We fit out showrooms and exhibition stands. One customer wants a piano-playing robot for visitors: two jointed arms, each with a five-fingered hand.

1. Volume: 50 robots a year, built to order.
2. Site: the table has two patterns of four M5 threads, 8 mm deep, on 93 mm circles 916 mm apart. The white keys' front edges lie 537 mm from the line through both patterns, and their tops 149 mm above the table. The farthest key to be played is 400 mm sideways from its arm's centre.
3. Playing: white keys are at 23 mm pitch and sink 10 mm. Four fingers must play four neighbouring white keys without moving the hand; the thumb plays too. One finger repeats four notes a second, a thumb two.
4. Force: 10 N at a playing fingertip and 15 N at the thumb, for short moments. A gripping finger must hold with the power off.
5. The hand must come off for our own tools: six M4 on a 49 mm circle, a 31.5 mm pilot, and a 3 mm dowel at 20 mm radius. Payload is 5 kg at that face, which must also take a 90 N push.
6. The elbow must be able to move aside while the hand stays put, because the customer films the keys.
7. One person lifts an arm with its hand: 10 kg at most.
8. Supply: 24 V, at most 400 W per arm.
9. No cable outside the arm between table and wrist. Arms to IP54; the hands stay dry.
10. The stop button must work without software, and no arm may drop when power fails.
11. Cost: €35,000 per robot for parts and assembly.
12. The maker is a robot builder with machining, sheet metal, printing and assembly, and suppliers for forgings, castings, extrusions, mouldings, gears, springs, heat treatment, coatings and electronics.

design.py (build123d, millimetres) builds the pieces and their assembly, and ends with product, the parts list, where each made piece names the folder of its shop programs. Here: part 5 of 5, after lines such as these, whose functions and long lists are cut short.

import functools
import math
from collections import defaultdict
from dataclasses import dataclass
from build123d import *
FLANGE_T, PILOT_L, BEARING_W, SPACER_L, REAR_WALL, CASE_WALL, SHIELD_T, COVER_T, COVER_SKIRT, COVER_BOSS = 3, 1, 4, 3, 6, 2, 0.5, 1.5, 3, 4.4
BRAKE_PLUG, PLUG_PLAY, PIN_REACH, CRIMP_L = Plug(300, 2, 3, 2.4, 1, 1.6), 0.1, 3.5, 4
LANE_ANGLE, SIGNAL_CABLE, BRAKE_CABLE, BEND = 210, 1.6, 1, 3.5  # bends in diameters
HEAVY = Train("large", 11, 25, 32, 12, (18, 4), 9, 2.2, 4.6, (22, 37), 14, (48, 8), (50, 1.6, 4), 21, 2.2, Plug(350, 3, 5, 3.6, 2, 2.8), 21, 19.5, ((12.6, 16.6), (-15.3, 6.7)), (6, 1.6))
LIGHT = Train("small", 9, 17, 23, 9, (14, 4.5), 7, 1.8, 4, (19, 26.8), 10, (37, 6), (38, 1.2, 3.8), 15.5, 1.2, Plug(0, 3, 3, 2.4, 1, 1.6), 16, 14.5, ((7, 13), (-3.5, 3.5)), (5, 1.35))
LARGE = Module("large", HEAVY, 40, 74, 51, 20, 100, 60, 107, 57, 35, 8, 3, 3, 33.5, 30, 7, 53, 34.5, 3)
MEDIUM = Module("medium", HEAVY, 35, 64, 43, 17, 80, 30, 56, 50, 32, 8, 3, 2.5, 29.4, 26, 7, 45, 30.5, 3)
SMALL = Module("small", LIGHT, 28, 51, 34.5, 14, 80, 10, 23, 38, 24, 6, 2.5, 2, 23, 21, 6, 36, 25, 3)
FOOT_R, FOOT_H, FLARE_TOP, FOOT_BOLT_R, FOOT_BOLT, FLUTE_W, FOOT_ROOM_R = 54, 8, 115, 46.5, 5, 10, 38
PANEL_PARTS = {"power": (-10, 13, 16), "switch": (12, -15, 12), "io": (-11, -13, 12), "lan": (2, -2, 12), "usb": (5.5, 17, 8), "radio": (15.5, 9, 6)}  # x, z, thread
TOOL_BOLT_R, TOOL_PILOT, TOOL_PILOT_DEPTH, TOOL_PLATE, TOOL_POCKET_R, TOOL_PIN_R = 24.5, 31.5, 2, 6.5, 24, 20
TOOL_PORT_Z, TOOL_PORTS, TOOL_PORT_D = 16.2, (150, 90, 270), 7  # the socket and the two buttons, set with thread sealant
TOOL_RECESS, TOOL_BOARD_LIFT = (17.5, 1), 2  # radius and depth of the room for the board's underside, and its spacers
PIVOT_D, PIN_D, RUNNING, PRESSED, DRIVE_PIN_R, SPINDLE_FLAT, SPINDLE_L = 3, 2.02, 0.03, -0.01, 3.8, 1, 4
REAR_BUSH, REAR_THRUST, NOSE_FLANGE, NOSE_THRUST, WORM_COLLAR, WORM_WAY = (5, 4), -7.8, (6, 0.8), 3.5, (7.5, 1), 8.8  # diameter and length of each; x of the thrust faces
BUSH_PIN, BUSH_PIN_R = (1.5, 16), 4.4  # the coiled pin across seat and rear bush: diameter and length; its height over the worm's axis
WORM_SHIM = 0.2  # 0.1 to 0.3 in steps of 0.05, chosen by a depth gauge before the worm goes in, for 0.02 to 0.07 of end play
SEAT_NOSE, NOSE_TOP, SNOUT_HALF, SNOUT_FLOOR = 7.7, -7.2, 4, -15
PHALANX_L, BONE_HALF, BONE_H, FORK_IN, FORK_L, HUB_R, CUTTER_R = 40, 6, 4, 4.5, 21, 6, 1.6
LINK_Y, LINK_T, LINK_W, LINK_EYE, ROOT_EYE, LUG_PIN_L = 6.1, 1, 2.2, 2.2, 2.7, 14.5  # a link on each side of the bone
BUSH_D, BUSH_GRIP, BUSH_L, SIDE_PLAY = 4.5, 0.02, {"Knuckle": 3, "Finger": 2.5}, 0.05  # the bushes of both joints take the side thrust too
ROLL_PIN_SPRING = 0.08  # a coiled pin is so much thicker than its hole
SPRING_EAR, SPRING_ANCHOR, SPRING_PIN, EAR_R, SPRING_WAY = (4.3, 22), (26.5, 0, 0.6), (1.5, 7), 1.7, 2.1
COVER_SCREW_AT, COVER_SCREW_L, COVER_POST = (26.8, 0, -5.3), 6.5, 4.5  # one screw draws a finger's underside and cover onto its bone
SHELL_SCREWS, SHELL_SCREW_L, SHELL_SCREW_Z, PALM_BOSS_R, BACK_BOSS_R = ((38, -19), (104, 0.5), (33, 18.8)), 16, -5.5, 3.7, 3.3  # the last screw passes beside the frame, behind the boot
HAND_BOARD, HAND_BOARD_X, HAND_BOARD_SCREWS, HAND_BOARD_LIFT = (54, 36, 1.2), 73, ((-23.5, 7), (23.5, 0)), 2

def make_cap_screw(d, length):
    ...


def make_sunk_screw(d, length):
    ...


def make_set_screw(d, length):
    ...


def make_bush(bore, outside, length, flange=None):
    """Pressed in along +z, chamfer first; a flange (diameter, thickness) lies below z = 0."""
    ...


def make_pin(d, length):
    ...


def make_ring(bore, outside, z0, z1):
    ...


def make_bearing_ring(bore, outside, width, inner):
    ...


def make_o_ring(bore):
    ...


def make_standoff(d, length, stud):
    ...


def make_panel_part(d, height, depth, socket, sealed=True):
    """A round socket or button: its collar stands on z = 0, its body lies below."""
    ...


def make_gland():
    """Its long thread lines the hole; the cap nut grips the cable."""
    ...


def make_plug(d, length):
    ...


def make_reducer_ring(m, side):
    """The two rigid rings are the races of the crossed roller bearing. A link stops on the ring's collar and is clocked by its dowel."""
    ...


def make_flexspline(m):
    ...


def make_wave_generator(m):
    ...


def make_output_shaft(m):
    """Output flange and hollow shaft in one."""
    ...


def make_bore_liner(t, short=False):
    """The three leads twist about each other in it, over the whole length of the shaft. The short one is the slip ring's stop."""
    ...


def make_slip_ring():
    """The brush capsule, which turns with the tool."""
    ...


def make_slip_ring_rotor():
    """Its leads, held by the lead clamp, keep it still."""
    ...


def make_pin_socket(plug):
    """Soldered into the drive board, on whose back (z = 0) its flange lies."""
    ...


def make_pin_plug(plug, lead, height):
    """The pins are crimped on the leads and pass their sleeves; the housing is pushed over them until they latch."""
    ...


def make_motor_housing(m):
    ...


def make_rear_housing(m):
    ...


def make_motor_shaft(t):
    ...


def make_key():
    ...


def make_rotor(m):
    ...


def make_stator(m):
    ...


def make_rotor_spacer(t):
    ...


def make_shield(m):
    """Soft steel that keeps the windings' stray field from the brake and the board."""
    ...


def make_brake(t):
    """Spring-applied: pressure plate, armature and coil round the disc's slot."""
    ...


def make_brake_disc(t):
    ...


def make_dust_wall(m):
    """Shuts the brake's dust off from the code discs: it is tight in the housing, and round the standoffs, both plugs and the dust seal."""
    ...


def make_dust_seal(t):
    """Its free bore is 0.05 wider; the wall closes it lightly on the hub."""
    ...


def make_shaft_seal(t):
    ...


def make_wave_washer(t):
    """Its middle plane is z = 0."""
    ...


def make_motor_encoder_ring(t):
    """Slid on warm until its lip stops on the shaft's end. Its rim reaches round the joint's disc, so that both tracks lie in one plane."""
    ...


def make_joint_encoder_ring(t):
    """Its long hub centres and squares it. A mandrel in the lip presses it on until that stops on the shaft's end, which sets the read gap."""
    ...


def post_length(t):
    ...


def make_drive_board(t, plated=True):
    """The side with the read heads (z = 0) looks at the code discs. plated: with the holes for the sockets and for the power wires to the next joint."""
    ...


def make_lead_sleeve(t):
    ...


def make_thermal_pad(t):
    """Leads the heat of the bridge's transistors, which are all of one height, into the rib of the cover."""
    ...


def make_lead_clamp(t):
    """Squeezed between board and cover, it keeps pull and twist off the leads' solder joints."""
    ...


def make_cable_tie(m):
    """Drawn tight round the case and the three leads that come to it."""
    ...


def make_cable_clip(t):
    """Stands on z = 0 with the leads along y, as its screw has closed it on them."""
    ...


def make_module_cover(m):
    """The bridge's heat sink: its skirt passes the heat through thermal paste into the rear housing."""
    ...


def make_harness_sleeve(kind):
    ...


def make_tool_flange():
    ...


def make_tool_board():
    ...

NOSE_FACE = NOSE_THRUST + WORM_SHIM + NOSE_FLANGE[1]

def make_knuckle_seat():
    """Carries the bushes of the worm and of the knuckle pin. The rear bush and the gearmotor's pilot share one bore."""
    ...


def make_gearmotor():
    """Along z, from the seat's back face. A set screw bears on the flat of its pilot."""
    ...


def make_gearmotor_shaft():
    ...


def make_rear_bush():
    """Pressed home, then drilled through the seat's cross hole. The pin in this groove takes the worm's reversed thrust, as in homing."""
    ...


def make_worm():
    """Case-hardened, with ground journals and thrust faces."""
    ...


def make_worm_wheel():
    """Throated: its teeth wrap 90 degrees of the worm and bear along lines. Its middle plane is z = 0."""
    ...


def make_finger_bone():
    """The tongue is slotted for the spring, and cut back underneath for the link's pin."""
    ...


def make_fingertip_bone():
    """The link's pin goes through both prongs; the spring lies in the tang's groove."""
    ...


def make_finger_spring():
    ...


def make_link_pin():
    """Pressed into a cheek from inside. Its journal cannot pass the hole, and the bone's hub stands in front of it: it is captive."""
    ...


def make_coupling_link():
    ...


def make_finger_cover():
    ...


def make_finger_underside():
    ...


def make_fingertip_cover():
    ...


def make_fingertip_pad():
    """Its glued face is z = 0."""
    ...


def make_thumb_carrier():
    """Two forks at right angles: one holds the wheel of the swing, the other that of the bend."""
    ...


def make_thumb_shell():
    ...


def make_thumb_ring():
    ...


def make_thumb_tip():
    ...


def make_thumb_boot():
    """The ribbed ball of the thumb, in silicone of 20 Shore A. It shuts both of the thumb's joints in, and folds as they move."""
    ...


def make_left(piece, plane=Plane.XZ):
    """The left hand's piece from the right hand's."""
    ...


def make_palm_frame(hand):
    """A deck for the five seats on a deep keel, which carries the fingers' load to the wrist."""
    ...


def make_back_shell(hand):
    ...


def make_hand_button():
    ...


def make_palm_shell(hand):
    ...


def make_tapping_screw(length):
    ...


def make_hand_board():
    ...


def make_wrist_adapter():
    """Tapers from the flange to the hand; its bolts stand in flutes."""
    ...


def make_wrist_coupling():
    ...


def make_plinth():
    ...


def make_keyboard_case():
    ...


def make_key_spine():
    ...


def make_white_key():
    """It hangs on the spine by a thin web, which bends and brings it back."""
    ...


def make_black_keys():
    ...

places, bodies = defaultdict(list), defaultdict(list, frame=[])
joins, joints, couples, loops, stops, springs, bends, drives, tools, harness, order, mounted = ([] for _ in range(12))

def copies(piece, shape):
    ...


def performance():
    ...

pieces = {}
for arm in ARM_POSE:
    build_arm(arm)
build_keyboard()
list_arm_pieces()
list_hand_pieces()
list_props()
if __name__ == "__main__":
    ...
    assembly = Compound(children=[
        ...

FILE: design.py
        *copies("Motor housing small", make_motor_housing(SMALL)),  # Motor housing small
        *copies("Rear housing small", make_rear_housing(SMALL)),  # Rear housing small
        *copies("Output shaft small", make_output_shaft(SMALL)),  # Output shaft small
        *copies("Shield plate small", make_shield(SMALL)),  # Shield plate small
        *copies("Module cover small", make_module_cover(SMALL)),  # Module cover small
        *copies("Dust wall small", make_dust_wall(SMALL)),  # Dust wall small
        *copies("Cable tie small", make_cable_tie(SMALL)),  # Cable tie small
        *copies("Stator small", make_stator(SMALL)),  # Stator small
        *copies("Rotor small", make_rotor(SMALL)),  # Rotor small
        *copies("Reducer fixed ring small", make_reducer_ring(SMALL, -1)),  # Reducer fixed ring small
        *copies("Reducer output ring small", make_reducer_ring(SMALL, 1)),  # Reducer output ring small
        *copies("Flexspline small", make_flexspline(SMALL)),  # Flexspline small
        *copies("Wave generator small", make_wave_generator(SMALL)),  # Wave generator small
        *copies("Motor shaft large", make_motor_shaft(HEAVY)),  # Motor shaft large
        *copies("Rotor spacer large", make_rotor_spacer(HEAVY)),  # Rotor spacer large
        *copies("Drive board large", make_drive_board(HEAVY)),  # Drive board large
        *copies("Brake large", make_brake(HEAVY)),  # Brake large
        *copies("Brake disc large", make_brake_disc(HEAVY)),  # Brake disc large
        *copies("Shaft seal large", make_shaft_seal(HEAVY)),  # Shaft seal large
        *copies("Lead sleeve large", make_lead_sleeve(HEAVY)),  # Lead sleeve large
        *copies("Motor plug large", make_pin_plug(HEAVY.motor_plug, HEAVY.phase_lead, HEAVY.wall_back - HEAVY.board_z)),  # Motor plug large
        *copies("Pin socket 2", make_pin_socket(HEAVY.motor_plug)),  # Pin socket 2
        *copies("Dust seal large", make_dust_seal(HEAVY)),  # Dust seal large
        *copies("Cable clip large", make_cable_clip(HEAVY)),  # Cable clip large
        *copies("Thermal pad 4x22", make_thermal_pad(HEAVY)),  # Thermal pad 4x22
        *copies("Lead clamp large", make_lead_clamp(HEAVY)),  # Lead clamp large
        *copies("Bore liner large", make_bore_liner(HEAVY)),  # Bore liner large
        *copies("Wave washer large", make_wave_washer(HEAVY)),  # Wave washer large
        *copies("Motor encoder ring large", make_motor_encoder_ring(HEAVY)),  # Motor encoder ring large
        *copies("Joint encoder ring large", make_joint_encoder_ring(HEAVY)),  # Joint encoder ring large
        *copies("Board standoff large", make_standoff(2, post_length(HEAVY), 6)),  # Board standoff large
        *copies("Bearing 6705 inner ring", make_bearing_ring(HEAVY.shaft_d, HEAVY.bearing_d, BEARING_W, True)),  # Bearing 6705 inner ring
        *copies("Bearing 6701 inner ring", make_bearing_ring(HEAVY.out_d, *HEAVY.out_bearing, True)),  # Bearing 6701 inner ring
        *copies("Bearing 6705 outer ring", make_bearing_ring(HEAVY.shaft_d, HEAVY.bearing_d, BEARING_W, False)),  # Bearing 6705 outer ring
        *copies("Bearing 6701 outer ring", make_bearing_ring(HEAVY.out_d, *HEAVY.out_bearing, False)),  # Bearing 6701 outer ring
        *copies("Motor shaft small", make_motor_shaft(LIGHT)),  # Motor shaft small
        *copies("Rotor spacer small", make_rotor_spacer(LIGHT)),  # Rotor spacer small
        *copies("Drive board small", make_drive_board(LIGHT)),  # Drive board small
        *copies("Brake small", make_brake(LIGHT)),  # Brake small
        *copies("Brake disc small", make_brake_disc(LIGHT)),  # Brake disc small
        *copies("Shaft seal small", make_shaft_seal(LIGHT)),  # Shaft seal small
        *copies("Lead sleeve small", make_lead_sleeve(LIGHT)),  # Lead sleeve small
        *copies("Motor plug small", make_pin_plug(LIGHT.motor_plug, LIGHT.phase_lead, LIGHT.wall_back - LIGHT.board_z)),  # Motor plug small
        *copies("Pin socket 1", make_pin_socket(LIGHT.motor_plug)),  # Pin socket 1
        *copies("Dust seal small", make_dust_seal(LIGHT)),  # Dust seal small
        *copies("Cable clip small", make_cable_clip(LIGHT)),  # Cable clip small
        *copies("Thermal pad 6x7", make_thermal_pad(LIGHT)),  # Thermal pad 6x7
        *copies("Lead clamp small", make_lead_clamp(LIGHT)),  # Lead clamp small
        *copies("Bore liner small", make_bore_liner(LIGHT)),  # Bore liner small
        *copies("Wave washer small", make_wave_washer(LIGHT)),  # Wave washer small
        *copies("Motor encoder ring small", make_motor_encoder_ring(LIGHT)),  # Motor encoder ring small
        *copies("Joint encoder ring small", make_joint_encoder_ring(LIGHT)),  # Joint encoder ring small
        *copies("Board standoff small", make_standoff(2, post_length(LIGHT), 6)),  # Board standoff small
        *copies("Bearing 6703 inner ring", make_bearing_ring(LIGHT.shaft_d, LIGHT.bearing_d, BEARING_W, True)),  # Bearing 6703 inner ring
        *copies("Bearing 679 inner ring", make_bearing_ring(LIGHT.out_d, *LIGHT.out_bearing, True)),  # Bearing 679 inner ring
        *copies("Bearing 6703 outer ring", make_bearing_ring(LIGHT.shaft_d, LIGHT.bearing_d, BEARING_W, False)),  # Bearing 6703 outer ring
        *copies("Bearing 679 outer ring", make_bearing_ring(LIGHT.out_d, *LIGHT.out_bearing, False)),  # Bearing 679 outer ring
        *copies("Brake plug", make_pin_plug(BRAKE_PLUG, BRAKE_CABLE, LIGHT.brake_back - LIGHT.board_z)),  # Brake plug
        *copies("Bore liner short", make_bore_liner(LIGHT, short=True)),  # Bore liner short
        *copies("Slip ring", make_slip_ring()),  # Slip ring
        *copies("Slip ring rotor", make_slip_ring_rotor()),  # Slip ring rotor
        *copies("O-ring 53", make_o_ring(LARGE.seal)),  # O-ring 53
        *copies("O-ring 45", make_o_ring(MEDIUM.seal)),  # O-ring 45
        *copies("O-ring 36", make_o_ring(SMALL.seal)),  # O-ring 36
        *copies("O-ring 64", make_o_ring(LARGE.cap_seal)),  # O-ring 64
        *copies("O-ring 56", make_o_ring(MEDIUM.cap_seal)),  # O-ring 56
        *copies("Harness sleeve long", make_harness_sleeve("long")),  # Harness sleeve long
        *copies("Harness sleeve short", make_harness_sleeve("short")),  # Harness sleeve short
        *copies("Finger bush", make_bush(PIVOT_D + RUNNING, BUSH_D, BUSH_L["Finger"])),  # Finger bush
        *copies("Knuckle bush", make_bush(PIVOT_D + RUNNING, BUSH_D, BUSH_L["Knuckle"])),  # Knuckle bush
        *copies("O-ring 16", make_o_ring(PANEL_PARTS["power"][2])),  # O-ring 16
        *copies("O-ring 12", make_o_ring(PANEL_PARTS["io"][2])),  # O-ring 12
        *copies("O-ring 8", make_o_ring(PANEL_PARTS["usb"][2])),  # O-ring 8
        *copies("O-ring 6", make_o_ring(PANEL_PARTS["radio"][2])),  # O-ring 6
        *copies("Tool flange", make_tool_flange()),  # Tool flange
        *copies("Tool board", make_tool_board()),  # Tool board
        *copies("Tool board spacer", make_ring(2.2, 4, 0, TOOL_BOARD_LIFT)),  # Tool board spacer
        *copies("Tool socket", make_panel_part(TOOL_PORT_D, 5, 7, True, sealed=False)),  # Tool socket
        *copies("Wrist button", make_panel_part(TOOL_PORT_D, 2, 7, False, sealed=False)),  # Wrist button
        *copies("Tool plug", make_plug(TOOL_PORT_D, 16)),  # Tool plug
        *copies("Cable gland", make_gland()),  # Cable gland
        *copies("Flange dowel", make_pin(3, 8)),  # Flange dowel
        *copies("Wrist adapter", make_wrist_adapter()),  # Wrist adapter
        *copies("Wrist coupling", make_wrist_coupling()),  # Wrist coupling
        *copies("Hand board", make_hand_board()),  # Hand board
        *copies("Knuckle seat", make_knuckle_seat()),  # Knuckle seat
        *copies("Gearmotor", make_gearmotor()),  # Gearmotor
        *copies("Gearmotor shaft", make_gearmotor_shaft()),  # Gearmotor shaft
        *copies("Worm", make_worm()),  # Worm
        *copies("Worm wheel", make_worm_wheel()),  # Worm wheel
        *copies("Finger bone", make_finger_bone()),  # Finger bone
        *copies("Finger cover", make_finger_cover()),  # Finger cover
        *copies("Finger underside", make_finger_underside()),  # Finger underside
        *copies("Fingertip bone", make_fingertip_bone()),  # Fingertip bone
        *copies("Fingertip cover", make_fingertip_cover()),  # Fingertip cover
        *copies("Fingertip pad", make_fingertip_pad()),  # Fingertip pad
        *copies("Coupling link", make_coupling_link()),  # Coupling link
        *copies("Thumb carrier", make_thumb_carrier()),  # Thumb carrier
        *copies("Thumb shell", make_thumb_shell()),  # Thumb shell
        *copies("Thumb ring", make_thumb_ring()),  # Thumb ring
        *copies("Thumb tip", make_thumb_tip()),  # Thumb tip
        *copies("Shell screw", make_tapping_screw(SHELL_SCREW_L)),  # Shell screw
        *copies("Cover screw", make_tapping_screw(COVER_SCREW_L)),  # Cover screw
        *copies("Thumb boot right", make_thumb_boot()),  # Thumb boot right
        *copies("Thumb boot left", make_left(make_thumb_boot(), Plane.XY)),  # Thumb boot left
        *copies("Palm frame right", make_palm_frame(1)),  # Palm frame right
        *copies("Back shell right", make_back_shell(1)),  # Back shell right
        *copies("Palm shell right", make_palm_shell(1)),  # Palm shell right
        *copies("Palm frame left", make_palm_frame(-1)),  # Palm frame left
        *copies("Back shell left", make_left(make_back_shell(1))),  # Back shell left
        *copies("Palm shell left", make_left(make_palm_shell(1))),  # Palm shell left
        *copies("Hand board spacer", make_ring(2.2, 4, 0, HAND_BOARD_LIFT)),  # Hand board spacer
        *copies("Worm nose bush", make_bush(PIVOT_D, BUSH_D, SEAT_NOSE - NOSE_FACE, NOSE_FLANGE)),  # Worm nose bush
        *copies("Worm rear bush", make_rear_bush()),  # Worm rear bush
        *copies("Rear bush pin", make_pin(BUSH_PIN[0] + ROLL_PIN_SPRING, BUSH_PIN[1])),  # Rear bush pin
        *copies("Worm shim", make_ring(PIVOT_D, NOSE_FLANGE[0], 0, WORM_SHIM)),  # Worm shim
        *copies("Hand button", make_hand_button()),  # Hand button
        *copies("Finger spring", make_finger_spring()),  # Finger spring
        *copies("Anchor pin", make_pin(SPRING_PIN[0] + ROLL_PIN_SPRING, SPRING_PIN[1])),  # Anchor pin
        *copies("Lug pin", make_pin(PIN_D, LUG_PIN_L)),  # Lug pin
        *copies("Set screw M2x4", make_set_screw(2, 4)),  # Set screw M2x4
        *copies("Knuckle pin", make_pin(PIVOT_D, 18)),  # Knuckle pin
        *copies("Middle pin", make_pin(PIVOT_D, 2 * BONE_HALF)),  # Middle pin
        *copies("Drive pin", make_pin(PIN_D, 2 * BONE_HALF)),  # Drive pin
        *copies("Link pin", make_link_pin()),  # Link pin
        *copies("Rotor key", make_key()),  # Rotor key
        *copies("Cap screw M2x5", make_cap_screw(2, 5)),  # Cap screw M2x5
        *copies("Cap screw M2x6", make_cap_screw(2, 6)),  # Cap screw M2x6
        *copies("Cap screw M2x8", make_cap_screw(2, 8)),  # Cap screw M2x8
        *copies("Cap screw M2.5x6", make_cap_screw(2.5, 6)),  # Cap screw M2.5x6
        *copies("Cap screw M2.5x8", make_cap_screw(2.5, 8)),  # Cap screw M2.5x8
        *copies("Cap screw M2.5x12", make_cap_screw(2.5, 12)),  # Cap screw M2.5x12
        *copies("Cap screw M3x8", make_cap_screw(3, 8)),  # Cap screw M3x8
        *copies("Cap screw M3x12", make_cap_screw(3, 12)),  # Cap screw M3x12
        *copies("Cap screw M4x16", make_cap_screw(4, 16)),  # Cap screw M4x16
        *copies("Cap screw M5x16", make_cap_screw(5, 16)),  # Cap screw M5x16
        *copies("Countersunk screw M2x5", make_sunk_screw(2, 5)),  # Countersunk screw M2x5
        *copies("Countersunk screw M2x8", make_sunk_screw(2, 8)),  # Countersunk screw M2x8
        *copies("Countersunk screw M2x10", make_sunk_screw(2, 10)),  # Countersunk screw M2x10
        *copies("Countersunk screw M2.5x6", make_sunk_screw(2.5, 6)),  # Countersunk screw M2.5x6
        *copies("Countersunk screw M2.5x12", make_sunk_screw(2.5, 12)),  # Countersunk screw M2.5x12
        *copies("Countersunk screw M3x8", make_sunk_screw(3, 8)),  # Countersunk screw M3x8
        *copies("Countersunk screw M3x10", make_sunk_screw(3, 10)),  # Countersunk screw M3x10
        *copies("Plinth", make_plinth()),  # Plinth
        *copies("Keyboard case", make_keyboard_case()),  # Keyboard case
        *copies("Key spine", make_key_spine()),  # Key spine
        *copies("White key", make_white_key()),  # White key
        *copies("Black keys", make_black_keys()),  # Black keys
    ])
    product = {
        "name": "Piano-playing robot: two seven-axis arms with dexterous hands",
        "yearly": 50,
        "pieces": pieces,
        "bodies": dict(bodies),
        "joins": joins,
        "joints": joints,
        "loops": loops,
        "stops": stops,
        "springs": springs,
        "bends": bends,
        "couples": couples,
        "drives": drives,
        "tools": tools,
        # Rails of each arm:
        #   24 V (20 to 30) from a 600 W supply under the table, by cord, power plug and socket to the controller board.
        #   Logic 24 V: through a 2 A fuse and the power switch; the controller's 3.3 V 1 A is made from it.
        #   Brakes' 24 V 1.2 A: from the logic rail through two relays in series. Each holds itself through one contact of the outside stop
        #     button on the stop and IO socket, and only the start button sets it again. Without this rail every brake falls in.
        #   Drives' 24 V 16 A: through a 20 A fuse and two pairs of transistors in series, which only the relays turn on, over a ramp of 14 ms. So the stop
        #     button and the power switch each cut all drives and the hand. The controller reads each stop contact, each relay's back contact
        #     and each pair of transistors, can drop each relay alone, and refuses a start after any one fault. A comparator fed by this rail itself
        #     switches a 3.9 ohm resistor on at 31.4 V, and so takes the 20 J of a stop with or without the supply. The controller keeps the joints' sum under 280 W, and so the whole arm under 400 W.
        #   5 V and 3.3 V are made on each drive board, 3.3 V on the tool board and on the hand board.
        # Joints 1 to 7: red and black ETFE power leads (1.5 mm2, and 1.3 mm2 beyond joint 5, all behind the 20 A fuse) and a yellow lead with the CAN FD
        #   pair and the brakes' rail. They run from board to board through each output shaft, and end in bullet contacts and a keyed plug.
        #   Motor: three blue leads to the motor plug, whose pins enter the sockets of the drive board's bridge; a thermistor watches it
        #   (large 13 A, 23 A peak; small 3 A, 8 A peak). Brake: two white leads to the brake plug, and so to its switch on that board.
        #   Both encoders: optical read heads on the board's underside, over the code discs.
        # Tool board: by the tool roll's slip ring, behind a 5 A fuse on that joint's board. Wrist buttons by white leads;
        #   24 V behind a 3 A fuse and RS485 by tool socket, plug and wrist cable to the hand board.
        # Hand board: a 24 V three-phase bridge that chops at 0.45 A for each of the six gearmotors, with one eight-core lead for motor and Hall sensors; the button by a white lead.
        "cables": harness,
        "order": order,
        "show": performance(),
        "stands": False,
        "mounted": mounted,
        "spec": {
            "grams": 2 * (7800 + 540 + 110 + 30),  # estimates for each seven-axis arm, hand, adapter and cord cover
            "volts": 24, "watts": 400,
            "ip": 54,  # the arms only, whose long spigots are greased; the hands' knuckles are open
            "mates": [["Tool flange-1", f"PCD {2 * TOOL_BOLT_R:g}"], ["Base-1", f"PCD {2 * FOOT_BOLT_R:g}"]],
            "loads": [{"on": "Fingertip pad-2", "newtons": 10, "way": [0, 0, 1]}, {"on": "Thumb tip-1", "newtons": 15, "way": [0, 1, 0]},
                      {"on": "Tool flange-1", "newtons": 90, "way": [0, 0, -1]}],
        },
    }
